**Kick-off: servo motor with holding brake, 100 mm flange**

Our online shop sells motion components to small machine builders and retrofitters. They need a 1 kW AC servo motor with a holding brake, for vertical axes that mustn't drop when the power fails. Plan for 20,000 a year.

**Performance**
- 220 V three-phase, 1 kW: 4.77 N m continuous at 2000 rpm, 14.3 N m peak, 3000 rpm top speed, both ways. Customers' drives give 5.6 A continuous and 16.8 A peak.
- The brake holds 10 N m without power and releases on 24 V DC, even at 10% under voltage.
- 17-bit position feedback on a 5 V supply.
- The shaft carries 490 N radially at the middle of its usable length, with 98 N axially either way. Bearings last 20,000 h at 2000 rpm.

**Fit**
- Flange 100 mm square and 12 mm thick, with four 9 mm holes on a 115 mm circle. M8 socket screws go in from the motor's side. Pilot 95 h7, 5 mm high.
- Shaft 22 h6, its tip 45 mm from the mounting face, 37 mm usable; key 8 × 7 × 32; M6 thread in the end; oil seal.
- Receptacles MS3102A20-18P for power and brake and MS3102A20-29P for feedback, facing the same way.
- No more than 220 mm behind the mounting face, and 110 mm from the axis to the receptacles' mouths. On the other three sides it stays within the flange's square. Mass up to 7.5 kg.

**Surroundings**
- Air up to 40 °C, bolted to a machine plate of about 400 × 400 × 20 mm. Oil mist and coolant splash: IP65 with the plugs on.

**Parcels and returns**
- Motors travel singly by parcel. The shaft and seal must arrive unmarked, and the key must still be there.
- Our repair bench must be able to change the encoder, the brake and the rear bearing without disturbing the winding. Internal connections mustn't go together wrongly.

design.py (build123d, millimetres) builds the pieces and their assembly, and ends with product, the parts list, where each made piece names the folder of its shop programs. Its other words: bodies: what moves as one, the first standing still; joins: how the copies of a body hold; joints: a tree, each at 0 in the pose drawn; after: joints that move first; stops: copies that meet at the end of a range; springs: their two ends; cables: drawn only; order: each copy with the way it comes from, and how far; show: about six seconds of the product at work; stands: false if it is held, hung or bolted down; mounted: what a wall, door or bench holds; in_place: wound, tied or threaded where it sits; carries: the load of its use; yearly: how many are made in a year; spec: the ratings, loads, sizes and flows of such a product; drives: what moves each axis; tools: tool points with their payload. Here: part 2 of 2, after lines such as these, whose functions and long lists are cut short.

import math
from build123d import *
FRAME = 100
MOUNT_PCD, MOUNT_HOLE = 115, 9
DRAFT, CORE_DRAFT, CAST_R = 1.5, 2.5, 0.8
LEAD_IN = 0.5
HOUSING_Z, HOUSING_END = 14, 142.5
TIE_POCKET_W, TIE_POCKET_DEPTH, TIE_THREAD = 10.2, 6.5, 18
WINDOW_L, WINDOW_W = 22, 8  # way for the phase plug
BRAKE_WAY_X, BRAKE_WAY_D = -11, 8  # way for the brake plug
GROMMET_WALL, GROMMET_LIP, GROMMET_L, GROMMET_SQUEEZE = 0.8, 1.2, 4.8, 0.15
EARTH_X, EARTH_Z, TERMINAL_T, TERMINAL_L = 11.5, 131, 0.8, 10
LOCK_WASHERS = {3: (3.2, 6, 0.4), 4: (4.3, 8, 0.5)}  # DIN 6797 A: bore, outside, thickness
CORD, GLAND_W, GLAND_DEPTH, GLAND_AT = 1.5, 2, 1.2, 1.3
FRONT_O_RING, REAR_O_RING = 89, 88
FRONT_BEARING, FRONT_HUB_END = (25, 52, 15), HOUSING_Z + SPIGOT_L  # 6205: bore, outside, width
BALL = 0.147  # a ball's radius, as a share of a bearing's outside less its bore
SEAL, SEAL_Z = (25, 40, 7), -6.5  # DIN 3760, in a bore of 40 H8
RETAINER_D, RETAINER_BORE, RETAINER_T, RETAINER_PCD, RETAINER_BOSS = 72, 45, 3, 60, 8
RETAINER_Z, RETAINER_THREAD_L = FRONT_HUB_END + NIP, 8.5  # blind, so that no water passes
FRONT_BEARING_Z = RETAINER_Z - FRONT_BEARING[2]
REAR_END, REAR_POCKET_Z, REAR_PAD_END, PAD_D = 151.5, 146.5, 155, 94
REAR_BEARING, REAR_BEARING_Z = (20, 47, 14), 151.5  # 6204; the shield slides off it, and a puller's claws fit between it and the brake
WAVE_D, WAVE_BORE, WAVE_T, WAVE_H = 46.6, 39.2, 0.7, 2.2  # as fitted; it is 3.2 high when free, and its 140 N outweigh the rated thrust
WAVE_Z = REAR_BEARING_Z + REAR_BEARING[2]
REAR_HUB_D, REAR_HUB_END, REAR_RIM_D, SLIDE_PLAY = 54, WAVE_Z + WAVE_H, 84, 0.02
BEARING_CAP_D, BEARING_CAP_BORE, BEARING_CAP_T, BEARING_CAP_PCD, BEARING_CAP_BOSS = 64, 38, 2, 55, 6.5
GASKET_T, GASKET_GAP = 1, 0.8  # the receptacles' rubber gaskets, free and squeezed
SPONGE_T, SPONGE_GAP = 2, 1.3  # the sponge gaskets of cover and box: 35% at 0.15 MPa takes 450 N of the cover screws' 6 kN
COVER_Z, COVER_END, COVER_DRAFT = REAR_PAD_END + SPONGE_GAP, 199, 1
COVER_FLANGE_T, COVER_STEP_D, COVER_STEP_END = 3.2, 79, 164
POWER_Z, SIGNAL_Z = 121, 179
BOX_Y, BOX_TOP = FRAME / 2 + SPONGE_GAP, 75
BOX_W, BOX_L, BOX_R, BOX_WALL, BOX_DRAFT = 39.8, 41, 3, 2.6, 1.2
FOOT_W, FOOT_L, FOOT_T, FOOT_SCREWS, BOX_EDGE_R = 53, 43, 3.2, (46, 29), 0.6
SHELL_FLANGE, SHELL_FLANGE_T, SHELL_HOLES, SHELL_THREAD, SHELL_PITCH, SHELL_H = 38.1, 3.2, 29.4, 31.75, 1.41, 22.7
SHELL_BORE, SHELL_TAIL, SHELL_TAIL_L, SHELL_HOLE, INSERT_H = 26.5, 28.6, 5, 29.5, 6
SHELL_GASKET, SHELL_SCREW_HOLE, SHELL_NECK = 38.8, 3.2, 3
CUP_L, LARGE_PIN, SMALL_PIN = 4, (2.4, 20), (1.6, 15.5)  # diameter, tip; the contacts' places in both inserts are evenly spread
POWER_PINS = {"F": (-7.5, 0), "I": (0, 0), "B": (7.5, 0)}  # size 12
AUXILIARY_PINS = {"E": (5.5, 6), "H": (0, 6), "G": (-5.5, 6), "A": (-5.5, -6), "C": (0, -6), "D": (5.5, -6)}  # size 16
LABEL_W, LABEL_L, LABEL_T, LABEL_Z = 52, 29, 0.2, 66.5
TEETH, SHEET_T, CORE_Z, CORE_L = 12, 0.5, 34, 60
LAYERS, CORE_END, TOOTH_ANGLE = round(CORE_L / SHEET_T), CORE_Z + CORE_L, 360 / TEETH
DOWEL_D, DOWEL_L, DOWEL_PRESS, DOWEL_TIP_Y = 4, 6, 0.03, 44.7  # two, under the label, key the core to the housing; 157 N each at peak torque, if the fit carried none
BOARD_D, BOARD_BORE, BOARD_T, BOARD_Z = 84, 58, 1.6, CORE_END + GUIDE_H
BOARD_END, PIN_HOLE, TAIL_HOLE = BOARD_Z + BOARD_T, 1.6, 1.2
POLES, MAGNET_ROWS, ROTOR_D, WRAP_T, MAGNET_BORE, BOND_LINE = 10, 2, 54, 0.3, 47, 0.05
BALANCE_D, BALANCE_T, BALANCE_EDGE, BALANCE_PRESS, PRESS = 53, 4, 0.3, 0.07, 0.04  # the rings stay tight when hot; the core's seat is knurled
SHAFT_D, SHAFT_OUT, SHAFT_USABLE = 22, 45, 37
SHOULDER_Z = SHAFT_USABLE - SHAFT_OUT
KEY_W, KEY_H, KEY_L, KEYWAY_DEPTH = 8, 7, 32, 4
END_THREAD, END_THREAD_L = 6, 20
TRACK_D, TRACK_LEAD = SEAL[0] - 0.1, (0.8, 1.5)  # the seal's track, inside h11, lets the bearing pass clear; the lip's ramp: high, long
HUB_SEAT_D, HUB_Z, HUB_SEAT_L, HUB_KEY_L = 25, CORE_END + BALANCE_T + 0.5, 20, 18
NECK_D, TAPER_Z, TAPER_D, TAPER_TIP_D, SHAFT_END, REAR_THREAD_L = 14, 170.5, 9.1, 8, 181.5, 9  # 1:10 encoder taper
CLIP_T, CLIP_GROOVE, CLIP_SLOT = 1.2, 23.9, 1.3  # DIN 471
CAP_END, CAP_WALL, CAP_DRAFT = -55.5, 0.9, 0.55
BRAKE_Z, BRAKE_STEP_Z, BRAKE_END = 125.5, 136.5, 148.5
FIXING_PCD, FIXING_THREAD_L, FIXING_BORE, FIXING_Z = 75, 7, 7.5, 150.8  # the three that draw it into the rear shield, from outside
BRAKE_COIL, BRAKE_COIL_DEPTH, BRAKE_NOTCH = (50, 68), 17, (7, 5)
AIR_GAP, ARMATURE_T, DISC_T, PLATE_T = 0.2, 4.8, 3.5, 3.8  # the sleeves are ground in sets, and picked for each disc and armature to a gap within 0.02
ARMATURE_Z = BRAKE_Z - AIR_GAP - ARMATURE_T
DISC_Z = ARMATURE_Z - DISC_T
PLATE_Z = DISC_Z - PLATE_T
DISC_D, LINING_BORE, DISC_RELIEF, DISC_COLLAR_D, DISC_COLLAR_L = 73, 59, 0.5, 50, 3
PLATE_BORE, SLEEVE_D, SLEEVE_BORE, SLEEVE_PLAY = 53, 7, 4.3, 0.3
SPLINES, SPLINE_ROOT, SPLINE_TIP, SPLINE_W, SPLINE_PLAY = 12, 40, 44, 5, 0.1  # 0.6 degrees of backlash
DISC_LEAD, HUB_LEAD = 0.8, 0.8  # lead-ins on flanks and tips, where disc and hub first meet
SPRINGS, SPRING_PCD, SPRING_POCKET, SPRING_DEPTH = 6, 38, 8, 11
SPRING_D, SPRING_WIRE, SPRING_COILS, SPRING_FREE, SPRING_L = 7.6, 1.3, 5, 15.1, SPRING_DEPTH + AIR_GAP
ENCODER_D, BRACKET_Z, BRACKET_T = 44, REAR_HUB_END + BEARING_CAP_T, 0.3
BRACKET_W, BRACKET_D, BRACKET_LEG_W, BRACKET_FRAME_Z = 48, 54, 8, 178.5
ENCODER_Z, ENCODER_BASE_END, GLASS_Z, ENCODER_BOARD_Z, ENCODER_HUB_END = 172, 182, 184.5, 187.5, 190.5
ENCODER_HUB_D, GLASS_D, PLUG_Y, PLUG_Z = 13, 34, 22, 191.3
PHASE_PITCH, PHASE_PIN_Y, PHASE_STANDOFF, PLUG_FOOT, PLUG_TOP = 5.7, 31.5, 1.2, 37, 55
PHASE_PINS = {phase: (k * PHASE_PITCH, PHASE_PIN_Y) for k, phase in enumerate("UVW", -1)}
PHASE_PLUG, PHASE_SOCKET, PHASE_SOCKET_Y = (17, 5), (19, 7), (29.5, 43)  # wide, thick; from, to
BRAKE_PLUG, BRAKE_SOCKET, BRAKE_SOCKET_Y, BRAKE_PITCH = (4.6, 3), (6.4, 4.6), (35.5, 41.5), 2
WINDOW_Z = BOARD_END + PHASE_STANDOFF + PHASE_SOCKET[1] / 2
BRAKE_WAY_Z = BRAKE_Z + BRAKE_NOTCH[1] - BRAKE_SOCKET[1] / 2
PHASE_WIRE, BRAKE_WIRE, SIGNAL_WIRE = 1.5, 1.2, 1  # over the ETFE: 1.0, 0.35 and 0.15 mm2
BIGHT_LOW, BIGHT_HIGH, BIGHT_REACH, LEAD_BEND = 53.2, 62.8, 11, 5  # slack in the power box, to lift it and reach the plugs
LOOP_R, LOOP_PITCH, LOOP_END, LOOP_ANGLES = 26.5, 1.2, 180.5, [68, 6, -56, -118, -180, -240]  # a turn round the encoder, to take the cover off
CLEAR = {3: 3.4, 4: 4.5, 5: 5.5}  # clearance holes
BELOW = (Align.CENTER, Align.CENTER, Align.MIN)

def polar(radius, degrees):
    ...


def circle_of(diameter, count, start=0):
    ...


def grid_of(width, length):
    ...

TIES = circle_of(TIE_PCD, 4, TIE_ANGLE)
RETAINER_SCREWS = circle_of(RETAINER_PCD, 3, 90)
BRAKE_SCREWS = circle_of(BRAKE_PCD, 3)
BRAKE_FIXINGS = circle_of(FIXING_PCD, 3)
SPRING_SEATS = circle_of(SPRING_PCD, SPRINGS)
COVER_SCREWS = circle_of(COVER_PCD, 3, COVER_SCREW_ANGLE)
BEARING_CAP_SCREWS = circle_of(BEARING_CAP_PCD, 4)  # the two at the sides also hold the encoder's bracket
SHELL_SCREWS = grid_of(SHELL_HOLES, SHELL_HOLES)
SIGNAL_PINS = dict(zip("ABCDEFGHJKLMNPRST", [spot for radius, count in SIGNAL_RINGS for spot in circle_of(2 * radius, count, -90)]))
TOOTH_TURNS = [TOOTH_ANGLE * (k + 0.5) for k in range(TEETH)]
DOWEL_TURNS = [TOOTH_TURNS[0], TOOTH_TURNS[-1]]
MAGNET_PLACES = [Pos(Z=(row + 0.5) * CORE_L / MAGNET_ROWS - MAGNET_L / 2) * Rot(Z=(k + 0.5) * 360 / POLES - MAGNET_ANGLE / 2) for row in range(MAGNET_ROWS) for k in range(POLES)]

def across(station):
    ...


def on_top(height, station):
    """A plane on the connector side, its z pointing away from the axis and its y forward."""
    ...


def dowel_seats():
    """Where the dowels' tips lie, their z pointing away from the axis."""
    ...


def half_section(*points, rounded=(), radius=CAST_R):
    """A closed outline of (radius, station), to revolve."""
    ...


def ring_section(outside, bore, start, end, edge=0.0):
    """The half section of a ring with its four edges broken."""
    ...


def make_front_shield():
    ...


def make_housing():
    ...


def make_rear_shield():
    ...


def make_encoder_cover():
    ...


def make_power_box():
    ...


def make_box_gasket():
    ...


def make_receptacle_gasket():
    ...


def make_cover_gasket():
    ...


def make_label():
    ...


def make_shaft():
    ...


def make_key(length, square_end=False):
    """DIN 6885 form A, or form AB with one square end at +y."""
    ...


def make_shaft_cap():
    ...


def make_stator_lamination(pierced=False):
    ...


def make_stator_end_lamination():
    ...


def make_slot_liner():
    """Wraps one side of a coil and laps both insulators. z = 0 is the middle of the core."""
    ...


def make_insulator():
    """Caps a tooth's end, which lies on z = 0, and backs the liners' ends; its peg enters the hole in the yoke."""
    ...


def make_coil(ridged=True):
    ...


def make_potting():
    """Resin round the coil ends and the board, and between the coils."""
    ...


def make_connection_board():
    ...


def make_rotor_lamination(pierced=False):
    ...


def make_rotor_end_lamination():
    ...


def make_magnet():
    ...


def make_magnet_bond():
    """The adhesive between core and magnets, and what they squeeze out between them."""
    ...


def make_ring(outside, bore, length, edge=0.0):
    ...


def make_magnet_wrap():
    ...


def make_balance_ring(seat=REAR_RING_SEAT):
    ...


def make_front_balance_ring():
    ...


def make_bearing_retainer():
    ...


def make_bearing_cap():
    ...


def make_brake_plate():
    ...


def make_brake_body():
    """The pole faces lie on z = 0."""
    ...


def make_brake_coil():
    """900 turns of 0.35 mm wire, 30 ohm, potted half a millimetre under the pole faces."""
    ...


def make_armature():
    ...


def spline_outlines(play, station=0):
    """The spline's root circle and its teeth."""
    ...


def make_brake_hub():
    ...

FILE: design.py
def make_friction_disc(stock=0.0):
    """It rubs on a raised ring on each face; the front one lies on z = 0, with the collar below it."""
    rim, lining, collar, web = DISC_D / 2, LINING_BORE / 2, DISC_COLLAR_D / 2, DISC_T - DISC_RELIEF
    draft, lean = math.tan(math.radians(DRAFT)), 0.5
    spline_l = web + DISC_COLLAR_L - DISC_LEAD
    with BuildPart() as disc:
        revolve(half_section((0, -DISC_COLLAR_L), (collar - draft * (DISC_COLLAR_L + DISC_RELIEF), -DISC_COLLAR_L), (collar, DISC_RELIEF), (lining - DISC_RELIEF, DISC_RELIEF), (lining + stock, -stock),
                             (rim + draft * stock, -stock), (rim - draft * (DISC_T + stock), DISC_T + stock), (lining + stock, DISC_T + stock), (lining - DISC_RELIEF, web), (0, web)))
        for outline in spline_outlines(SPLINE_PLAY, web):
            extrude(outline, amount=-spline_l, taper=-lean, mode=Mode.SUBTRACT)
        for outline in spline_outlines(SPLINE_PLAY + spline_l * math.tan(math.radians(lean)), web - spline_l):
            extrude(outline, amount=-DISC_LEAD, taper=-45, mode=Mode.SUBTRACT)
    return disc.part


def make_brake_sleeve():
    return make_ring(SLEEVE_D, SLEEVE_BORE, BRAKE_Z - DISC_Z)


def make_brake_spring():
    return make_ring(SPRING_D, SPRING_D - 2 * SPRING_WIRE, SPRING_L)


# Bought parts


def make_cap_screw(d, length):
    """ISO 4762."""
    head, key = {3: (5.5, 2.5), 4: (7, 3), 5: (8.5, 4)}[d]
    tip, edge = 0.12 * d, 0.1 * d
    with BuildPart() as screw:
        revolve(half_section((0, -length), (d / 2 - tip, -length), (d / 2, tip - length), (d / 2, 0), (head / 2, 0), (head / 2, d - edge), (head / 2 - edge, d), (0, d)))
        with BuildSketch(across(d)):
            RegularPolygon(key / 2, 6, major_radius=False)
        extrude(amount=-0.55 * d, mode=Mode.SUBTRACT)
    return screw.part


def make_button_screw(length):
    """ISO 7380, M4."""
    with BuildPart() as screw:
        with BuildSketch(Plane.XZ):
            with BuildLine():
                Polyline((1.55, 2.2), (0, 2.2), (0, -length), (1.52, -length), (2, 0.48 - length), (2, 0), (3.8, 0), (3.8, 0.33))
                RadiusArc((1.55, 2.2), (3.8, 0.33), 4.2)
            make_face()
        revolve()
        with BuildSketch(across(2.2)):
            RegularPolygon(2.5 / 2, 6, major_radius=False)
        extrude(amount=-1.4, mode=Mode.SUBTRACT)
    return screw.part


def make_dowel():
    """ISO 2338."""
    with BuildPart() as dowel:
        Cylinder(DOWEL_D / 2, DOWEL_L, align=BELOW)
        chamfer(dowel.edges().filter_by(GeomType.CIRCLE), 0.4)
    return dowel.part


def make_inner_ring(bore, outside, width):
    with BuildPart() as ring:
        revolve(ring_section(bore + 0.32 * (outside - bore), bore, 0, width, 0.3))
        with Locations((0, 0, width / 2)):
            Torus((bore + outside) / 4, BALL * (outside - bore) + 0.05, mode=Mode.SUBTRACT)  # raceway
    return ring.part


def make_outer_ring(bore, outside, width):
    with BuildPart() as ring:
        revolve(ring_section(outside, outside - 0.3 * (outside - bore), 0, width, 0.3))
        revolve(ring_section(outside - 1, bore + 0.32 * (outside - bore) + 0.5, 0.5, width - 0.5))
        with Locations((0, 0, width / 2)):
            Torus((bore + outside) / 4, BALL * (outside - bore))
    return ring.part


def make_oil_seal():
    """Type AS, its lips on their track; the air side lies on z = 0."""
    r, h, w = TRACK_D / 2, (SEAL[1] - TRACK_D) / 2, SEAL[2]
    case = [(0.93, 0), (1, 0.1), (1, 0.9), (0.93, 1), (0.76, 1), (0.72, 0.95), (0.72, 0.28)]
    lip = [(0.3, 0.28), (0.25, 0.42), (0.3, 0.56), (0.3, 0.76), (0.36, 0.8), (0.36, 0.88), (0.3, 0.95), (0.23, 0.95), (0, 0.72), (0.205, 0.28), (0.21, 0.18), (0, 0.1), (0, 0.04), (0.22, 0)]
    with BuildPart() as seal:
        revolve(half_section(*[(r + a * h, b * w) for a, b in case], *[(r + a * w, b * w) for a, b in lip]))
        with Locations((0, 0, 0.66 * w)):
            Torus(r + 0.34 * w, 0.07 * w)  # garter spring
    return seal.part


def make_o_ring(bore):
    with BuildPart() as ring:
        Torus((bore + CORD) / 2, CORD / 2)
    return ring.part


def make_circlip():
    """DIN 471 25 x 1.2, its gap at -y."""
    inner, lug, lug_w, back, gap = CLIP_GROOVE / 2, 4.4, 4, 3, 4.2
    eye_x = (gap + lug_w) / 2
    eye_y = -math.sqrt((inner + lug - 2) ** 2 - eye_x**2)
    with BuildPart() as clip:
        with BuildSketch():
            with Locations((0, 0.2 * back)):
                Circle(inner + 0.8 * back)
            with Locations((-eye_x, -0.6 * inner), (eye_x, -0.6 * inner)):
                Rectangle(lug_w, inner + lug, align=(Align.CENTER, Align.MAX))
            Circle(inner + lug, mode=Mode.INTERSECT)
            Circle(inner, mode=Mode.SUBTRACT)
            Rectangle(gap, inner + 2 * lug, align=(Align.CENTER, Align.MAX), mode=Mode.SUBTRACT)
            with Locations((-eye_x, eye_y), (eye_x, eye_y)):
                Circle(1, mode=Mode.SUBTRACT)
        extrude(amount=CLIP_T)
    return clip.part


def make_wave_washer():
    rise = (WAVE_H - WAVE_T) / 2
    rims = [Edge.make_spline([(*polar(d / 2, a), rise + polar(rise, 3 * a)[0]) for a in range(0, 360, 10)], periodic=True) for d in (WAVE_BORE, WAVE_D)]
    with BuildPart() as washer:
        extrude(Face.make_surface_from_curves(*rims), amount=WAVE_T, dir=(0, 0, 1))
    return washer.part


def make_receptacle(contacts):
    """Shell and insert of an MS3102A20; the flange's underside lies on z = 0. contacts: (x, y, diameter)."""
    r, first, count = SHELL_THREAD / 2, SHELL_FLANGE_T + SHELL_NECK, 10
    thread = [point for k in range(count) for point in ((r - 0.7, first + k * SHELL_PITCH), (r, first + (k + 0.4) * SHELL_PITCH), (r, first + (k + 0.6) * SHELL_PITCH))]
    with BuildPart() as shell:
        with BuildSketch():
            RectangleRounded(SHELL_FLANGE, SHELL_FLANGE, BOX_R)
            with Locations(*SHELL_SCREWS):
                Circle(SHELL_SCREW_HOLE / 2, mode=Mode.SUBTRACT)
        extrude(amount=SHELL_FLANGE_T)
        revolve(half_section((0, -SHELL_TAIL_L), (SHELL_TAIL / 2, -SHELL_TAIL_L), (SHELL_TAIL / 2, 0), (r - 0.7, 0), *thread, (r - 0.7, first + count * SHELL_PITCH),
                             (r - 0.7, SHELL_H - 0.6), (r - 1.3, SHELL_H), (SHELL_BORE / 2, SHELL_H), (SHELL_BORE / 2, INSERT_H), (0, INSERT_H)))
        with Locations((0, SHELL_BORE / 2, INSERT_H)):
            Box(2.2, 3, SHELL_H - INSERT_H - 1.5, align=BELOW)  # polarising key
        for x, y, diameter in contacts:
            with Locations((x, y)):
                Hole(diameter / 2)
    return shell.part


def make_contact(pin, tip):
    """A pin with its solder cup."""
    r, tail = pin / 2, -SHELL_TAIL_L
    with BuildPart() as contact:
        revolve(half_section((0, tail - 1), (r - 0.1, tail - 1), (r - 0.1, tail - CUP_L), (r + 0.4, tail - CUP_L), (r + 0.4, tail), (r, tail), (r, tip - r), (r / 3, tip), (0, tip)))
    return contact.part


def make_grommet(length, width):
    """Lines the way of a plug, and keeps the brake's dust out of the power box; its lip lies on z = 0."""
    with BuildPart() as grommet:
        for grow, start, end, mode in ((GROMMET_LIP, 0, GROMMET_LIP, Mode.ADD), (GROMMET_SQUEEZE, -GROMMET_L, 0, Mode.ADD), (-GROMMET_WALL, -GROMMET_L, GROMMET_LIP, Mode.SUBTRACT)):
            with BuildSketch(across(start)):
                if length > width:
                    SlotOverall(length + 2 * grow, width + 2 * grow)
                else:
                    Circle(width / 2 + grow)
            extrude(amount=end - start, mode=mode)
        fillet(grommet.edges().group_by(Axis.Z)[-1], GROMMET_WALL)
    return grommet.part


def make_lock_washer(d):
    """DIN 6797 A, pressed flat; its teeth bite through the paint."""
    bore, outside, thickness = LOCK_WASHERS[d]
    with BuildPart() as washer:
        with BuildSketch():
            Circle(outside / 2)
            Circle(bore / 2, mode=Mode.SUBTRACT)
            with PolarLocations(outside / 2, 2 * d):
                Rectangle((outside - bore) / 2, 1, mode=Mode.SUBTRACT)
        extrude(amount=thickness)
    return washer.part


def make_earth_terminal():
    """Ring terminal M4; its barrel points to -x."""
    with BuildPart() as terminal:
        with BuildSketch():
            Circle(4)
            Rectangle(TERMINAL_L, 3.4, align=(Align.MAX, Align.CENTER))
            Circle(4.3 / 2, mode=Mode.SUBTRACT)
        extrude(amount=TERMINAL_T)
        with BuildSketch(Plane.YZ.offset(-TERMINAL_L / 2)):
            with Locations((0, 1.8)):
                Circle(1.8)
                Circle(1, mode=Mode.SUBTRACT)
        extrude(amount=-TERMINAL_L / 2)
    return terminal.part


def make_encoder_bracket():
    """A leaf frame round the encoder. Two folded legs stand on the bearing cap and give along x, two hold the encoder and give along y, and the frame follows the end float; all are stiff against turning."""
    leg = (BRACKET_W - BRACKET_T) / 2
    with BuildPart() as bracket:
        with BuildSketch(across(BRACKET_FRAME_Z)):
            Rectangle(BRACKET_W, BRACKET_W)
            Circle(BRACKET_D / 2, mode=Mode.INTERSECT)
            Circle(ENCODER_D / 2 + 0.5, mode=Mode.SUBTRACT)
        extrude(amount=BRACKET_T)
        for angle, foot in ((0, BRACKET_Z), (90, ENCODER_Z + LEAD_IN)):
            with BuildSketch(across(foot)):
                with PolarLocations(leg, 2, angle):
                    Rectangle(BRACKET_T, BRACKET_LEG_W)
            extrude(amount=BRACKET_FRAME_Z - foot)
        with BuildSketch(across(BRACKET_Z)):
            SlotCenterToCenter(BEARING_CAP_PCD, BRACKET_LEG_W)
            Rectangle(2 * leg, BRACKET_W, mode=Mode.SUBTRACT)
            with Locations(*BEARING_CAP_SCREWS[::2]):
                Circle(CLEAR[3] / 2, mode=Mode.SUBTRACT)
        extrude(amount=BRACKET_T)
    return bracket.part


def make_encoder_base():
    """Holds the hub's bearings, the light source and the mask; three posts carry the board."""
    with BuildPart() as base:
        revolve(ring_section(ENCODER_D, ENCODER_HUB_D + 0.1, ENCODER_Z, ENCODER_BASE_END, LEAD_IN))
        with BuildSketch(across(ENCODER_Z + LEAD_IN)):
            with PolarLocations(BRACKET_W / 2 - BRACKET_T, 2, 90):
                Rectangle(3, BRACKET_LEG_W, align=(Align.MAX, Align.CENTER))  # pads for the bracket's legs
        extrude(amount=1.5)
        with Locations(*[(x, y, ENCODER_BASE_END) for x, y in circle_of(ENCODER_D - 5, 3, 30)]):
            Cylinder(1.8, ENCODER_BOARD_Z - ENCODER_BASE_END, align=BELOW)
        with Locations((13.5, 0, ENCODER_BASE_END)):
            Box(6, 8, 2, align=BELOW)
    return base.part


def make_encoder_hub():
    seat = (TAPER_D - (TAPER_D - TAPER_TIP_D) / (SHAFT_END - TAPER_Z)) / 2  # one millimetre down the taper
    with BuildPart() as hub:
        revolve(half_section((seat, TAPER_Z + 1), (ENCODER_HUB_D / 2, TAPER_Z + 1), (ENCODER_HUB_D / 2, GLASS_Z - 1.5), (9, GLASS_Z - 1.5), (9, GLASS_Z), (ENCODER_HUB_D / 2, GLASS_Z),
                             (ENCODER_HUB_D / 2, ENCODER_HUB_END), (CLEAR[4] / 2, ENCODER_HUB_END), (CLEAR[4] / 2, SHAFT_END + 1), (TAPER_TIP_D / 2, SHAFT_END + 1), (TAPER_TIP_D / 2, SHAFT_END)))
    return hub.part


def make_encoder_disc():
    return make_ring(GLASS_D, ENCODER_HUB_D, 1)


def make_encoder_board():
    """With its receiver underneath, and its chips and keyed socket on top."""
    with BuildPart() as board:
        revolve(ring_section(ENCODER_D, ENCODER_HUB_D + 2, 0, BOARD_T))
        for x, y, width, length, height in ((13.5, 0, 7, 10, 1.5), (-14, -2, 6, 12, 1.8), (0, -14.5, 10, 6, 1.5), (12, -12, 3, 3, 1.2), (-12, 11, 5, 4, 1.5), (0, PLUG_Y - 5.5, 12, 7, 4.4)):
            with Locations((x, y, BOARD_T)):
                Box(width, length, height, align=BELOW)
        with Locations((13.5, 0, -1.2)):
            Box(6, 8, 1.2, align=BELOW)
        with Locations((0, PLUG_Y - 3, PLUG_Z - ENCODER_BOARD_Z)):
            add(make_encoder_plug(), mode=Mode.SUBTRACT)
    return board.part


def make_encoder_plug():
    with BuildPart() as plug:
        Box(10.4, 6, 2.8)
        with Locations((3, 0, 1.4)):
            Box(1, 6, 0.8)  # polarising rib
    return plug.part


def make_plug(width, thickness):
    """It goes in toward the axis; its leads leave sideways, near its top."""
    with BuildPart() as plug:
        with BuildSketch(on_top(PLUG_FOOT, 0)):
            Rectangle(width, thickness)
        extrude(amount=PLUG_TOP - PLUG_FOOT)
        chamfer(plug.edges().group_by(Axis.Y)[0], 0.4)
        with Locations((width / 5, PLUG_FOOT + 1, thickness / 2)):
            Box(0.8, PLUG_TOP - PLUG_FOOT - 5, 0.8, align=(Align.CENTER, Align.MIN, Align.CENTER))  # polarising rib
    return plug.part


def make_socket(size, span, plug):
    with BuildPart() as socket:
        with BuildSketch(on_top(span[0], 0)):
            Rectangle(*size)
        extrude(amount=span[1] - span[0])
        add(make_plug(*plug), mode=Mode.SUBTRACT)
    return socket.part


def make_phase_socket():
    """It stands on the shoulders of three pins, which are soldered in the connection board."""
    with BuildPart() as socket:
        add(make_socket(PHASE_SOCKET, PHASE_SOCKET_Y, PHASE_PLUG))
        for diameter, length in ((PIN_HOLE + 1, PHASE_STANDOFF), (PIN_HOLE - 0.2, PHASE_STANDOFF + BOARD_T + 0.5)):
            with BuildSketch(across(-PHASE_SOCKET[1] / 2)):
                with Locations(*PHASE_PINS.values()):
                    Circle(diameter / 2)
            extrude(amount=-length)
    return socket.part


# Places in the product
MOTOR = Plane(origin=(0, 0, FRAME / 2), x_dir=(-1, 0, 0), z_dir=(0, 1, 0)).location
FORWARD = Rot(Y=180)
POWER_SEAT, SIGNAL_SEAT = BOX_TOP + GASKET_GAP, FRAME / 2 + GASKET_GAP
SQUEEZE, SPONGE_SQUEEZE = (GASKET_T - GASKET_GAP) / 2, (SPONGE_T - SPONGE_GAP) / 2
M3_LOCK_T, M4_LOCK_T = LOCK_WASHERS[3][2], LOCK_WASHERS[4][2]


def at(station, spot=(0, 0), turn=0):
    return MOTOR * Pos(*spot, station) * Rot(Z=turn)


def up(height, station, spot=(0, 0)):
    return MOTOR * on_top(height, station).location * Pos(*spot)


def point(x, y, station):
    return list((MOTOR * Pos(x, y, station)).position)


if __name__ == "__main__":
    stator_lamination, rotor_lamination, magnet = make_stator_lamination(), make_rotor_lamination(), make_magnet()
    liner, insulator, coil = make_slot_liner(), make_insulator(), make_coil()
    stator_end, sleeve, spring, circlip, lock_washer = make_stator_end_lamination(), make_brake_sleeve(), make_brake_spring(), make_circlip(), make_lock_washer(3)
    receptacle_gasket, power_contact, small_contact = make_receptacle_gasket(), make_contact(*LARGE_PIN), make_contact(*SMALL_PIN)
    m3x8, m3x10, m4x8, m4x18, m5x20 = (make_cap_screw(*size) for size in ((3, 8), (3, 10), (4, 8), (4, 18), (5, 20)))
    button_m4x10, dowel = make_button_screw(10), make_dowel()
    power_shell = make_receptacle([(*spot, LARGE_PIN[0]) for spot in POWER_PINS.values()] + [(*spot, SMALL_PIN[0]) for spot in AUXILIARY_PINS.values()])
    signal_shell = make_receptacle([(*spot, SMALL_PIN[0]) for spot in SIGNAL_PINS.values()])
    core_middle = CORE_Z + CORE_L / 2
    foot_seats = [up(BOX_Y + FOOT_T, POWER_Z, spot) for spot in grid_of(*FOOT_SCREWS)]
    shell_seats = [up(seat + SHELL_FLANGE_T, station, spot) for seat, station in ((POWER_SEAT, POWER_Z), (SIGNAL_SEAT, SIGNAL_Z)) for spot in SHELL_SCREWS]
    assembly = Compound(children=[
        at(0) * make_housing(),  # Housing-1
        at(0) * make_front_shield(),  # Front shield-1
        at(0) * make_rear_shield(),  # Rear shield-1
        at(0) * make_encoder_cover(),  # Encoder cover-1
        *[at(TIE_POCKET_DEPTH, spot) * FORWARD * m5x20 for spot in TIES],  # Shield screw
        *[at(REAR_POCKET_Z, spot) * m5x20 for spot in TIES],  # Shield screw
        at(HOUSING_Z + GLAND_AT + GLAND_W / 2) * make_o_ring(FRONT_O_RING),  # Front O-ring-1
        at(HOUSING_END - GLAND_AT - GLAND_W / 2) * make_o_ring(REAR_O_RING),  # Rear O-ring-1
        at(REAR_PAD_END - SPONGE_SQUEEZE) * make_cover_gasket(),  # Cover gasket-1
        *[at(COVER_Z + COVER_FLANGE_T, spot) * m3x8 for spot in COVER_SCREWS],  # Cover screw
        up(FRAME / 2, LABEL_Z) * make_label(),  # Rating label-1
        up(FRAME / 2 - SPONGE_SQUEEZE, POWER_Z) * make_box_gasket(),  # Box gasket-1
        up(BOX_Y, POWER_Z) * make_power_box(),  # Power box-1
        *[seat * Pos(Z=M3_LOCK_T) * m3x10 for seat in foot_seats],  # Box screw
        up(BOX_TOP - SQUEEZE, POWER_Z) * receptacle_gasket,  # Receptacle gasket-1
        up(FRAME / 2 - SQUEEZE, SIGNAL_Z) * receptacle_gasket,  # Receptacle gasket-2

        up(POWER_SEAT, POWER_Z) * power_shell,  # Power receptacle-1
        *[up(POWER_SEAT, POWER_Z, spot) * power_contact for spot in POWER_PINS.values()],  # Phase contact
        *[up(POWER_SEAT, POWER_Z, spot) * small_contact for spot in AUXILIARY_PINS.values()],  # Auxiliary contact
        up(SIGNAL_SEAT, SIGNAL_Z) * signal_shell,  # Encoder receptacle-1
        *[up(SIGNAL_SEAT, SIGNAL_Z, spot) * small_contact for spot in SIGNAL_PINS.values()],  # Signal contact
        *[seat * Pos(Z=M3_LOCK_T) * m3x10 for seat in shell_seats],  # Receptacle screw
        *[seat * lock_washer for seat in foot_seats + shell_seats],  # Bonding washer
        up(FRAME / 2, WINDOW_Z) * make_grommet(WINDOW_L, WINDOW_W),  # Phase grommet-1
        up(FRAME / 2, BRAKE_WAY_Z, (BRAKE_WAY_X, 0)) * make_grommet(BRAKE_WAY_D, BRAKE_WAY_D),  # Brake grommet-1
        at(WINDOW_Z) * make_phase_socket(),  # Phase socket-1
        at(WINDOW_Z) * make_plug(*PHASE_PLUG),  # Phase plug-1
        at(BRAKE_WAY_Z, (BRAKE_WAY_X, 0)) * make_socket(BRAKE_SOCKET, BRAKE_SOCKET_Y, BRAKE_PLUG),  # Brake socket-1
        at(BRAKE_WAY_Z, (BRAKE_WAY_X, 0)) * make_plug(*BRAKE_PLUG),  # Brake plug-1
        up(FRAME / 2, EARTH_Z, (EARTH_X, 0)) * make_lock_washer(4),  # Earth washer-1
        up(FRAME / 2 + M4_LOCK_T, EARTH_Z, (EARTH_X, 0)) * Rot(Z=-90) * make_earth_terminal(),  # Earth terminal-1
        up(FRAME / 2 + M4_LOCK_T + TERMINAL_T, EARTH_Z, (EARTH_X, 0)) * make_cap_screw(4, 6),  # Earth screw-1
        *[at(CORE_Z + k * SHEET_T, turn=turn) * stator_lamination for turn in TOOTH_TURNS for k in range(LAYERS - 1)],  # Stator lamination
        *[at(CORE_END - SHEET_T, turn=turn) * stator_end for turn in TOOTH_TURNS],  # Stator end lamination
        *[at(core_middle, turn=turn) * side * liner for turn in TOOTH_TURNS for side in (Pos(), FORWARD)],  # Slot liner
        *[at(station, turn=turn) * side * insulator for turn in TOOTH_TURNS for station, side in ((CORE_Z, FORWARD), (CORE_END, Pos()))],  # Tooth insulator
        *[at(core_middle, turn=turn) * coil for turn in TOOTH_TURNS],  # Stator coil
        *[MOTOR * seat * dowel for seat in dowel_seats()],  # Stator dowel
        at(BOARD_Z) * make_connection_board(),  # Connection board-1
        at(0) * make_potting(),  # Potting-1
        at(0) * make_shaft(),  # Shaft-1
        up(SHAFT_D / 2 - KEYWAY_DEPTH, KEY_L / 2 - SHAFT_OUT) * make_key(KEY_L, square_end=True),  # Shaft key-1
        at(0) * make_shaft_cap(),  # Shaft cap-1
        *[at(CORE_Z + k * SHEET_T) * rotor_lamination for k in range(LAYERS - 1)],  # Rotor lamination
        at(CORE_END - SHEET_T) * make_rotor_end_lamination(),  # Rotor end lamination-1
        *[at(CORE_Z) * place * magnet for place in MAGNET_PLACES],  # Rotor magnet
        at(CORE_Z) * make_magnet_bond(),  # Magnet bond-1
        at(CORE_Z) * make_magnet_wrap(),  # Magnet wrap-1
        at(CORE_Z - BALANCE_T) * make_front_balance_ring(),  # Front balance ring-1
        at(CORE_END) * make_balance_ring(),  # Balance ring-1
        at(SEAL_Z) * make_oil_seal(),  # Oil seal-1
        at(FRONT_BEARING_Z) * make_inner_ring(*FRONT_BEARING),  # Front bearing inner-1
        at(FRONT_BEARING_Z) * make_outer_ring(*FRONT_BEARING),  # Front bearing outer-1
        at(RETAINER_Z) * make_bearing_retainer(),  # Bearing retainer-1
        *[at(RETAINER_Z + RETAINER_T, spot) * button_m4x10 for spot in RETAINER_SCREWS],  # Retainer screw
        *[at(station) * circlip for station in (FRONT_BEARING_Z - CLIP_T, HUB_Z + HUB_SEAT_L)],  # Circlip
        at(REAR_BEARING_Z) * make_inner_ring(*REAR_BEARING),  # Rear bearing inner-1
        at(REAR_BEARING_Z) * make_outer_ring(*REAR_BEARING),  # Rear bearing outer-1
        at(WAVE_Z) * make_wave_washer(),  # Wave washer-1
        at(REAR_HUB_END) * make_bearing_cap(),  # Bearing cap-1
        *[at(BRACKET_Z, spot) * m3x8 for spot in BEARING_CAP_SCREWS[1::2]],  # Bearing cap screw
        up(HUB_SEAT_D / 2 - KEYWAY_DEPTH, HUB_Z + HUB_SEAT_L / 2) * make_key(HUB_KEY_L),  # Hub key-1
        at(HUB_Z) * make_brake_hub(),  # Brake hub-1
        at(DISC_Z) * make_friction_disc(),  # Friction disc-1
        at(BRAKE_Z) * make_brake_body(),  # Brake body-1
        at(BRAKE_Z + 0.5) * make_brake_coil(),  # Brake coil-1
        *[at(BRAKE_Z - AIR_GAP, spot) * spring for spot in SPRING_SEATS],  # Brake spring
        at(ARMATURE_Z) * make_armature(),  # Brake armature-1
        *[at(DISC_Z, spot) * sleeve for spot in BRAKE_SCREWS],  # Brake sleeve
        at(PLATE_Z) * make_brake_plate(),  # Brake plate-1
        *[at(PLATE_Z, spot) * FORWARD * m4x18 for spot in BRAKE_SCREWS],  # Brake screw
        *[at(FIXING_Z, spot) * m4x8 for spot in BRAKE_FIXINGS],  # Brake fixing screw
        at(0) * make_encoder_bracket(),  # Encoder bracket-1
        at(0) * make_encoder_base(),  # Encoder base-1
        at(0) * make_encoder_hub(),  # Encoder hub-1
        at(GLASS_Z) * make_encoder_disc(),  # Encoder disc-1
        at(ENCODER_BOARD_Z) * make_encoder_board(),  # Encoder board-1
        at(PLUG_Z, (0, PLUG_Y - 3)) * make_encoder_plug(),  # Encoder plug-1
        at(ENCODER_HUB_END) * make_cap_screw(4, 16),  # Encoder screw-1
        *[at(BRACKET_Z + BRACKET_T, spot) * m3x8 for spot in BEARING_CAP_SCREWS[::2]],  # Bracket screw
    ])


def copies(name, count, first=1):
    return [f"{name}-{k}" for k in range(first, first + count)]


def put(names, way, travel):
    return {"put": names if isinstance(names, list) else [names], "from": way, "travel": travel}


def made(folder, material, finish, **more):
    return {"folder": folder, "material": material, "finish": finish, **more}


def bought(name, material, finish, **more):
    return {"bought": name, "material": material, "finish": finish, **more}


def screw(size):
    return {"bought": f"ISO4762 {size}", "finish": "blackened steel"}


FRONT, REAR, TOP = [0, -1, 0], [0, 1, 0], [0, 0, 1]
UP = (0, 1, 0)  # the same as TOP, in x, y and station
STACKS = [[*copies("Stator lamination", LAYERS - 1, 1 + k * (LAYERS - 1)), f"Stator end lamination-{k + 1}"] for k in range(TEETH)]
ROTOR_STACK, MAGNETS = [*copies("Rotor lamination", LAYERS - 1), "Rotor end lamination-1"], copies("Rotor magnet", POLES * MAGNET_ROWS)
RINGS, DOWELS = ["Front balance ring-1", "Balance ring-1"], copies("Stator dowel", len(DOWEL_TURNS))
POWER_UNIT = ["Power receptacle-1", *copies("Phase contact", len(POWER_PINS)), *copies("Auxiliary contact", len(AUXILIARY_PINS))]
SIGNAL_UNIT = ["Encoder receptacle-1", *copies("Signal contact", len(SIGNAL_PINS))]
ENCODER_UNIT = ["Encoder bracket-1", "Encoder base-1", "Encoder hub-1", "Encoder disc-1", "Encoder board-1"]
POWER_NAME, SIGNAL_NAME = "box receptacle MS3102A20-18P, 9 pins, 500 V 23 A", "box receptacle MS3102A20-29P, 17 pins"
ENCODER_NAME = "optical rotary encoder 17 bit, 5 V 0.2 A, 44 x 20, 1:10 taper hub"


def radial(degrees):
    x, y = polar(1, degrees)
    return [-x, 0, y]


def segment_steps(k):
    """One tooth: the stack, which the die builds, then liners, insulators and coil."""
    sideways = [radial(TOOTH_TURNS[k] + turn) for turn in (0, 180)]
    return [*[put(sheet, REAR, 2) for sheet in STACKS[k]],
            *[put(name, way, 10) for name, way in zip(copies("Slot liner", 2, 2 * k + 1), sideways)],
            *[put(name, way, 10) for name, way in zip(copies("Tooth insulator", 2, 2 * k + 1), (FRONT, REAR))],
            {"put": [f"Stator coil-{k + 1}"], "in_place": "wound"}]


def segment_joins(k):
    """The sheets interlock, each stack hooks into the next, and the resin bonds the rest. The housing is shrunk on the whole ring, so that fit is no segment's join."""
    stack, insulators = STACKS[k], copies("Tooth insulator", 2, 2 * k + 1)
    return [*[[a, b, "press"] for a, b in zip(stack, stack[1:])], [stack[0], STACKS[k - 1][0], "press"], [stack[0], "Potting-1", "glue"], [stack[-1], "Potting-1", "glue"],
            *[[name, "Potting-1", "glue"] for name in insulators], *[[f"Stator coil-{k + 1}", name, "tie"] for name in insulators],
            *[[name, f"Stator coil-{k + 1}", "glue"] for name in copies("Slot liner", 2, 2 * k + 1)], [f"Stator coil-{k + 1}", "Connection board-1", "solder"]]


def via(place, way):
    """A point (x, y, station) of a lead, and its direction there."""
    return ["frame", point(*place), list(Vector(-way[0], way[2], way[1]).normalized())]


def cup(seat, station, spot):
    """The solder cup of a contact."""
    return Vector(spot[0], seat - SHELL_TAIL_L - CUP_L + 1, station - spot[1])


def lead(d, colour, *through):
    return {"d": d, "finish": f"{colour} plastic", "through": list(through)}


def bight(start, way, spot):
    """From start along the axis (way: +1 rearward), half a turn upward, back, and up into a cup of the power receptacle."""
    end, turn = cup(POWER_SEAT, POWER_Z, spot), POWER_Z + way * BIGHT_REACH
    x, shift, radius = start[0], end.X - start[0], (BIGHT_HIGH - BIGHT_LOW) / 2
    lean, last = 0.06 * shift, end.Z + way * LEAD_BEND
    back = [via((end.X, BIGHT_HIGH, last), (0, 0, -way))] if abs(turn - last) > 1 else []
    return [via(start, (0, 0, way)), via((x, BIGHT_LOW, turn), (0, 0, way)), via((x + 0.15 * shift, BIGHT_LOW + radius, turn + way * radius), (lean, 1, 0)),
            via((x + 0.7 * shift, BIGHT_HIGH, turn), (lean, 0, -way)), *back, via(end, UP)]


def phase_lead(phase, pin, colour):
    return lead(PHASE_WIRE, colour, *bight((PHASE_PINS[phase][0], BIGHT_LOW, WINDOW_Z + PHASE_PLUG[1] / 2), 1, POWER_PINS[pin]))


def earth_lead(pin):
    return lead(PHASE_WIRE, "#7fb428", *bight((EARTH_X, FRAME / 2 + M4_LOCK_T + 1.8, EARTH_Z - TERMINAL_L + 1), -1, AUXILIARY_PINS[pin]))


def brake_lead(side, pin):
    return lead(BRAKE_WIRE, "yellow", *bight((BRAKE_WAY_X + side * BRAKE_PITCH / 2, BIGHT_LOW, BRAKE_WAY_Z - BRAKE_PLUG[1] / 2), -1, AUXILIARY_PINS[pin]))


def coil_end(side):
    """From the brake's coil to its socket."""
    x = BRAKE_WAY_X + side * BRAKE_PITCH / 2
    return lead(BRAKE_WIRE, "yellow", *[via((x, y, BRAKE_WAY_Z), UP) for y in (math.sqrt(BRAKE_COIL[1] ** 2 / 4 - x**2), BRAKE_SOCKET_Y[0])])


def signal_lead(lane, pin, colour):
    step = (LOOP_END - PLUG_Z) / (len(LOOP_ANGLES) - 1)
    loop = [via((*polar(LOOP_R + lane * LOOP_PITCH, angle), PLUG_Z + k * step), (*polar(1, angle - 90), 0)) for k, angle in enumerate(LOOP_ANGLES)]
    return lead(SIGNAL_WIRE, colour, via((4 - 2 * lane, PLUG_Y, PLUG_Z), UP), *loop, via(cup(SIGNAL_SEAT, SIGNAL_Z, SIGNAL_PINS[pin]), UP))


product = {
    "name": "AC servo motor 1 kW with brake",
    "yearly": 20000,
    "pieces": {
        "Housing": made("housing", "aluminium 6063-T6", "black paint"),
        "Front shield": made("front_shield", "aluminium A380", "aluminium", inside="black paint"),  # painted black all over, then face and pilot are turned bright; one finish
        "Rear shield": made("rear_shield", "aluminium A380", "black paint"),
        "Encoder cover": made("encoder_cover", "aluminium A380", "black paint"),
        "Power box": made("power_box", "aluminium A380", "black paint"),
        "Cover gasket": made("cover_gasket", "foam", "black rubber"),  # closed-cell silicone sponge
        "Box gasket": made("box_gasket", "foam", "black rubber"),  # closed-cell silicone sponge
        "Receptacle gasket": made("receptacle_gasket", "rubber NBR", "black rubber"),
        "Rating label": made("label", "PET", "#d8dadc plastic"),
        "Stator lamination": made("stator_lamination", "electrical steel M400-50A", "grey steel"),
        "Stator end lamination": made("stator_end_lamination", "electrical steel M400-50A", "grey steel"),
        "Slot liner": made("slot_liner", "PET", "white plastic"),
        "Tooth insulator": made("insulator", "PBT-GF30 V0", "#d9cf8a plastic"),
        "Connection board": made("connection_board", "FR4", "#1c6b35 plastic"),
        "Shaft": made("shaft", "steel C45", "bright steel"),
        "Shaft cap": made("shaft_cap", "LDPE", "#0c7cc4 plastic", flexible=True),
        "Rotor lamination": made("rotor_lamination", "electrical steel M400-50A", "grey steel"),
        "Rotor end lamination": made("rotor_end_lamination", "electrical steel M400-50A", "grey steel"),
        "Front balance ring": made("front_balance_ring", "aluminium 6061-T6", "aluminium"),
        "Balance ring": made("balance_ring", "aluminium 6061-T6", "aluminium"),
        "Bearing retainer": made("bearing_retainer", "steel DC01", "zinc steel"),
        "Bearing cap": made("bearing_cap", "steel DC01", "zinc steel"),
        "Brake body": made("brake_body", "sintered steel", "blackened steel"),
        "Brake armature": made("armature", "mild steel S235", "bright steel"),
        "Brake plate": made("brake_plate", "mild steel S235", "bright steel"),
        "Brake sleeve": made("brake_sleeve", "free-cutting steel 11SMnPb30", "blackened steel"),
        "Brake spring": made("brake_spring", "spring steel", "bright steel"),
        "Brake hub": made("brake_hub", "sintered steel", "grey steel"),
        "Friction disc": made("friction_disc", "bakelite", "#5a4632 plastic"),  # a resin-bonded brake lining with a static friction of 0.4 or more
        "Stator coil": bought("enamelled copper winding wire 0.85 mm, class F, 40 turns", "copper", "copper", grams=33),
        "Brake coil": bought("enamelled copper winding wire 0.35 mm, 900 turns, potted, 24 V 19 W", "copper", "copper", grams=160),
        "Potting": bought("epoxy potting resin, class F", "epoxy", "clear", grams=85),
        "Rotor magnet": bought("neodymium arc magnet N38SH, 53.4 x 47 x 29.6, 31 degrees", "neodymium", "nickel", grams=9.7),
        "Magnet bond": bought("epoxy adhesive resin for magnets, class F", "epoxy", "#8a8a86 plastic", grams=5),
        "Magnet wrap": bought("glass fibre banding tape, resin impregnated", "glass fibre", "#b9ad72 plastic", grams=6),
        "Stator dowel": {"bought": f"ISO2338 {DOWEL_D}x{DOWEL_L}"},
        # Both rings of the front bearing sit tight, so it is bought with the wider clearance C3
        "Front bearing inner": {"bought": "BEARING 6205", "suffix": "2RS C3"},
        "Front bearing outer": {"bought": "BEARING 6205", "suffix": "2RS C3"},
        "Rear bearing inner": {"bought": "BEARING 6204"},
        "Rear bearing outer": {"bought": "BEARING 6204"},
        "Oil seal": bought("rotary shaft seal 25 x 40 x 7, type AS, nbr", "rubber", "black rubber", grams=11.8),
        "Front O-ring": {"bought": f"ORING {FRONT_O_RING}x{CORD}"},
        "Rear O-ring": {"bought": f"ORING {REAR_O_RING}x{CORD}"},
        "Circlip": bought("shaft circlip DIN 471 25 x 1.2, groove 23.9 x 1.3", "spring steel", "blackened spring steel", grams=1.8, flexible=True),
        "Wave washer": bought("wave spring washer for bearing 6204, 46.6 x 39.2 x 0.7, 140 N", "spring steel", "bright steel", grams=2.7, flexible=True),
        "Shaft key": bought("parallel key DIN6885 C 8 x 7 x 32, steel C45", "steel C45", "bright steel", grams=13.6),
        "Hub key": bought("parallel key DIN6885 A 8 x 7 x 18, steel C45", "steel C45", "bright steel", grams=7.1),
        "Power receptacle": bought(POWER_NAME, "aluminium shell, phenolic insert", "black paint", grams=34),
        "Phase contact": bought(POWER_NAME, "brass", "silver", grams=1.1),
        "Auxiliary contact": bought(POWER_NAME, "brass", "silver", grams=0.5),
        "Encoder receptacle": bought(SIGNAL_NAME, "aluminium shell, phenolic insert", "black paint", grams=34),
        "Signal contact": bought(SIGNAL_NAME, "brass", "silver", grams=0.5),
        "Phase grommet": bought("oval open cable grommet for a slot 22 x 8, nbr", "rubber", "black rubber", grams=0.5),
        "Brake grommet": bought("open cable grommet for a hole of 8, nbr", "rubber", "black rubber", grams=0.2),
        "Phase socket": bought("keyed board socket, 3 ways, 5.7 mm pitch, side entry, 600 V 23 A", "PA6-GF30 V0, tinned brass pins", "black plastic", grams=3),
        "Phase plug": bought("keyed crimp plug, 3 ways, 5.7 mm pitch, 600 V 23 A", "PA6-GF30 V0", "white plastic", grams=2.5),
        "Brake socket": bought("keyed socket, 2 ways, 2 mm pitch, 100 V 3 A", "PA6-GF30 V0", "black plastic", grams=0.2),
        "Brake plug": bought("keyed crimp plug, 2 ways, 2 mm pitch, 100 V 3 A", "PA6-GF30 V0", "white plastic", grams=0.3),
        "Bonding washer": bought("toothed lock washer DIN 6797 A 3.2 x 6 x 0.4, captive on its screw", "spring steel", "blackened steel", grams=0.05),
        "Earth washer": bought("toothed lock washer DIN 6797 A 4.3 x 8 x 0.5", "spring steel", "zinc steel", grams=0.1),
        "Earth terminal": bought("bare crimp ring terminal 0.5 to 1.5 mm2, M4", "copper", "tin", grams=0.7),
        "Encoder bracket": bought(ENCODER_NAME, "stainless spring steel 301", "bright steel", grams=2),
        "Encoder base": bought(ENCODER_NAME, "aluminium", "aluminium", grams=45),
        "Encoder hub": bought(ENCODER_NAME, "brass", "brass", grams=16),
        "Encoder disc": bought(ENCODER_NAME, "glass", "clear", grams=2),
        "Encoder board": bought(ENCODER_NAME, "FR4", "#1c6b35 plastic", grams=7),
        "Encoder plug": bought("keyed crimp plug, 5 ways, 2 mm pitch", "PA6", "white plastic", grams=0.3),
        # Screws on toothed washers carry the earth and go in dry. The others are set with threadlocker, as the shaft turns both ways; it isn't listed as a join
        "Shield screw": screw("M5x20"),
        "Retainer screw": {"bought": "ISO7380 M4x10", "finish": "blackened steel"},
        "Brake screw": screw("M4x18"),
        "Brake fixing screw": screw("M4x8"),
        "Encoder screw": screw("M4x16"),
        "Earth screw": screw("M4x6"),
        "Cover screw": screw("M3x8"),
        "Box screw": screw("M3x10"),
        "Receptacle screw": screw("M3x10"),
        "Bearing cap screw": screw("M3x8"),
        "Bracket screw": screw("M3x8"),
    },
    "bodies": {
        "frame": ["Housing-1"],
        "rotor": ["Shaft-1", "Shaft key-1", "Shaft cap-1", *ROTOR_STACK, *MAGNETS, "Magnet bond-1", "Magnet wrap-1", *RINGS, "Front bearing inner-1", "Rear bearing inner-1",
                  *copies("Circlip", 2), "Hub key-1", "Brake hub-1", "Friction disc-1", "Encoder hub-1", "Encoder disc-1", "Encoder screw-1"],
        "armature": ["Brake armature-1"],
    },
    "joins": [
        *[join for k in range(TEETH) for join in segment_joins(k)],
        ["Potting-1", "Housing-1", "glue"],
        *[[name, "Housing-1", "press"] for name in DOWELS],
        *[[a, b, "press"] for a, b in zip(ROTOR_STACK, ROTOR_STACK[1:])],
        *[[name, "Shaft-1", "press"] for name in (*ROTOR_STACK, *RINGS, "Front bearing inner-1", "Rear bearing inner-1", "Shaft cap-1")],
        ["Shaft cap-1", "Shaft key-1", "clamp"],  # until the user fits a hub
        *[["Magnet bond-1", name, "glue"] for name in (*ROTOR_STACK, *MAGNETS)],
        *[["Magnet wrap-1", name, "glue"] for name in (*MAGNETS, "Magnet bond-1")],
        ["Oil seal-1", "Front shield-1", "press"],  # its rubber case is sold 0.2 over size and is drawn as fitted
        ["Front bearing outer-1", "Front shield-1", "press"],
        ["Phase grommet-1", "Housing-1", "press"],
        ["Brake grommet-1", "Housing-1", "press"],
        ["Brake coil-1", "Brake body-1", "glue"],
        ["Rating label-1", "Housing-1", "glue"],
        ["Brake socket-1", "Brake body-1", "glue"],
        ["Phase socket-1", "Connection board-1", "solder"],
        *[[plug, socket, "press"] for plug, socket in (("Encoder plug-1", "Encoder board-1"), ("Phase plug-1", "Phase socket-1"), ("Brake plug-1", "Brake socket-1"))],  # each is held by its socket's friction latch
    ],
    "joints": [
        {"name": "shaft", "type": "hinge", "on": "frame", "moves": "rotor", "at": point(0, 0, 0), "axis": FRONT, "after": {"brake": AIR_GAP}},
        {"name": "brake", "type": "slide", "on": "frame", "moves": "armature", "at": point(0, 0, ARMATURE_Z), "axis": REAR, "range": [0, AIR_GAP]},
    ],
    "stops": [{"joint": "brake", "at": 0, "between": ["Brake armature-1", "Friction disc-1"]}, {"joint": "brake", "at": AIR_GAP, "between": ["Brake armature-1", "Brake body-1"]}],
    "springs": [{"copy": name, "from": ["frame", point(*spot, BRAKE_Z + SPRING_DEPTH)], "to": ["armature", point(*spot, BRAKE_Z - AIR_GAP)]}
                for name, spot in zip(copies("Brake spring", SPRINGS), SPRING_SEATS)],
    "drives": [{"joint": "shaft", "by": ["Stator coil-1", "Rotor magnet-1"], "rated": 4.77, "peak": 14.3, "speed": 18000, "brake": True}],
    "tools": [{"on": "Shaft-1", "at": point(0, 0, -SHAFT_OUT), "payload_kg": 50}],  # the permitted radial load, 490 N
    "carries": [{"on": ["Shaft-1"], "newtons": 490}],
    # Rails, all from the drive's cabinet, which also holds their fuses and the overload cut-out:
    #   220 V three-phase, 5.6 A rated, 16.8 A peak: contacts F (U, red), I (V, white) and B (W, black), 1.0 mm2 leads, phase plug and socket, connection board, coils in star. The solder cups are sleeved.
    #   Earth: contact E, green-yellow lead, ring terminal on a toothed washer, under a screw of its own in the housing.
    #     Four screws on toothed washers, in bare threads, bond the power box to the housing, and four more each receptacle's shell to what it stands on.
    #   24 V DC, 0.8 A: contacts G and H, yellow leads, brake plug and socket, brake coil. The drive's brake relay and the emergency stop lie in series with it, so the brake closes without power.
    #   5 V DC, 0.2 A: contacts S (red) and R (black) to the encoder's plug; serial data on A and B (blue, violet), shield on L (grey).
    "cables": [
        phase_lead("U", "F", "red"), phase_lead("V", "I", "white"), phase_lead("W", "B", "black"), earth_lead("E"), brake_lead(-1, "G"), brake_lead(1, "H"), coil_end(-1), coil_end(1),
        signal_lead(0, "B", "#7a3fa0"), signal_lead(1, "A", "blue"), signal_lead(2, "R", "black"), signal_lead(3, "S", "red"), signal_lead(4, "L", "grey"),
    ],
    "order": [
        *[{"group": f"tooth {k + 1}", "steps": segment_steps(k)} for k in range(TEETH)],
        {"group": "stator", "steps": [*[put(f"@tooth {k + 1}", REAR, 85) for k in range(TEETH)], put("Connection board-1", REAR, 10), put("Phase socket-1", REAR, 10)]},
        {"group": "rotor stack", "steps": [put(sheet, REAR, 2) for sheet in ROTOR_STACK]},  # built in the die, with its spacers in line
        {"group": "rotor core", "steps": [
            {"put": ["Shaft-1"]}, put("Front balance ring-1", REAR, 155), put("@rotor stack", REAR, 150), {"put": ["Magnet bond-1"], "in_place": "poured"},
            *[put(name, radial((k + 0.5) * 360 / POLES), 10) for k, name in enumerate(MAGNETS)], put("Balance ring-1", REAR, 90), {"put": ["Magnet wrap-1"], "in_place": "wound"},
            put("Hub key-1", TOP, 25), put("Brake hub-1", REAR, 85), put("Circlip-2", REAR, 65)]},
        {"group": "drive end", "steps": [
            {"put": ["Front shield-1"]}, put(["Front bearing outer-1", "Front bearing inner-1"], REAR, 20), put("Bearing retainer-1", REAR, 10), put(copies("Retainer screw", 3), REAR, 25),
            put("Front O-ring-1", REAR, 10), put("@rotor core", REAR, 75), put("Circlip-1", FRONT, 55), put("Oil seal-1", FRONT, 50)]},
        # The brake is shut on an arbor that centres its disc, and tried; from then on its springs keep the disc there.
        {"group": "brake", "steps": [
            {"put": ["Brake body-1"]}, put("Brake coil-1", FRONT, 20), put("Brake socket-1", FRONT, 10), put(copies("Brake spring", SPRINGS), FRONT, 15), put(copies("Brake sleeve", 3), FRONT, 15),
            put("Brake armature-1", FRONT, 15), put("Friction disc-1", FRONT, 10), put("Brake plate-1", FRONT, 10), put(copies("Brake screw", 3), FRONT, 25)]},
        {"group": "rear end", "steps": [{"put": ["Rear shield-1"]}, put("Rear O-ring-1", FRONT, 10)]},
        # The power receptacle comes with its leads, plugs and earth terminal on, and these go down through the box.
        {"group": "power box", "steps": [
            {"put": ["Power box-1"]}, put("Receptacle gasket-1", TOP, 10), put(POWER_UNIT, TOP, 15), put(copies("Bonding washer", 4, 5), TOP, 25), put(copies("Receptacle screw", 4), TOP, 30)]},
        {"put": ["Housing-1"]}, put("@stator", FRONT, 100),  # the housing is warmed, and a fixture lines the notches up with its holes
        *[put(name, radial(90 + turn), 10) for name, turn in zip(DOWELS, DOWEL_TURNS)], {"put": ["Potting-1"], "in_place": "poured"},
        put("@drive end", FRONT, 175), put(copies("Shield screw", 4), FRONT, 30),
        # The brake is held by its pilot and turned until the spline takes it, with the housing still open; no screw forces it on.
        put("@brake", REAR, 75), put(["Rear bearing outer-1", "Rear bearing inner-1"], REAR, 35),
        put("@rear end", REAR, 50), put(copies("Shield screw", 4, 5), REAR, 30), put(copies("Brake fixing screw", 3), REAR, 25),
        put("Wave washer-1", REAR, 20), put("Bearing cap-1", REAR, 20), put(copies("Bearing cap screw", 2), REAR, 20),
        put(["Phase grommet-1", "Brake grommet-1"], TOP, 10), put("Box gasket-1", TOP, 10), put(["Phase plug-1", "Brake plug-1"], TOP, 20),
        put("Earth washer-1", TOP, 10), put("Earth terminal-1", TOP, 10), put("Earth screw-1", TOP, 10),
        put("@power box", TOP, 10), put(copies("Bonding washer", 4), TOP, 35), put(copies("Box screw", 4), TOP, 35),
        put(ENCODER_UNIT, REAR, 15), put("Encoder screw-1", REAR, 20), put(copies("Bracket screw", 2), REAR, 35), put("Encoder plug-1", TOP, 15),
        put("Cover gasket-1", REAR, 45), put("Encoder cover-1", REAR, 45), put(copies("Cover screw", 3), REAR, 50),
        put("Receptacle gasket-2", TOP, 10), put(SIGNAL_UNIT, TOP, 15), put(copies("Bonding washer", 4, 9), TOP, 25), put(copies("Receptacle screw", 4, 5), TOP, 30),
        put("Rating label-1", TOP, 10), put("Shaft key-1", TOP, 15), put("Shaft cap-1", FRONT, 45),
    ],
    "show": [{"move": {"brake": AIR_GAP}, "seconds": 0.4}, {"move": {"shaft": 90}, "seconds": 0.8}, {"move": {"shaft": -90}, "seconds": 1},
             {"move": {"shaft": 1080}, "seconds": 3.4, "steady": True}, {"move": {"brake": 0}, "seconds": 0.4}],
    "stands": False,
    "mounted": ["Front shield-1"],
    "spec": {
        "size": [FRAME, COVER_END - CAP_END, None],
        "grams": 6200,
        "volts": 220, "watts": 1000, "ip": 65,
        "mates": [["Front shield-1", f"PCD {MOUNT_PCD}"], ["Shaft-1", f"M{END_THREAD}"]],
        "loads": [{"on": "Shaft-1", "newtons": 490, "way": [0, 0, -1], "at": point(0, 0, SHOULDER_Z - SHAFT_USABLE / 2)},
                  {"on": "Shaft-1", "newtons": 98, "way": REAR, "at": point(0, 0, -SHAFT_OUT)}, {"joint": "shaft", "newton_metres": 14.3}],
    },
}
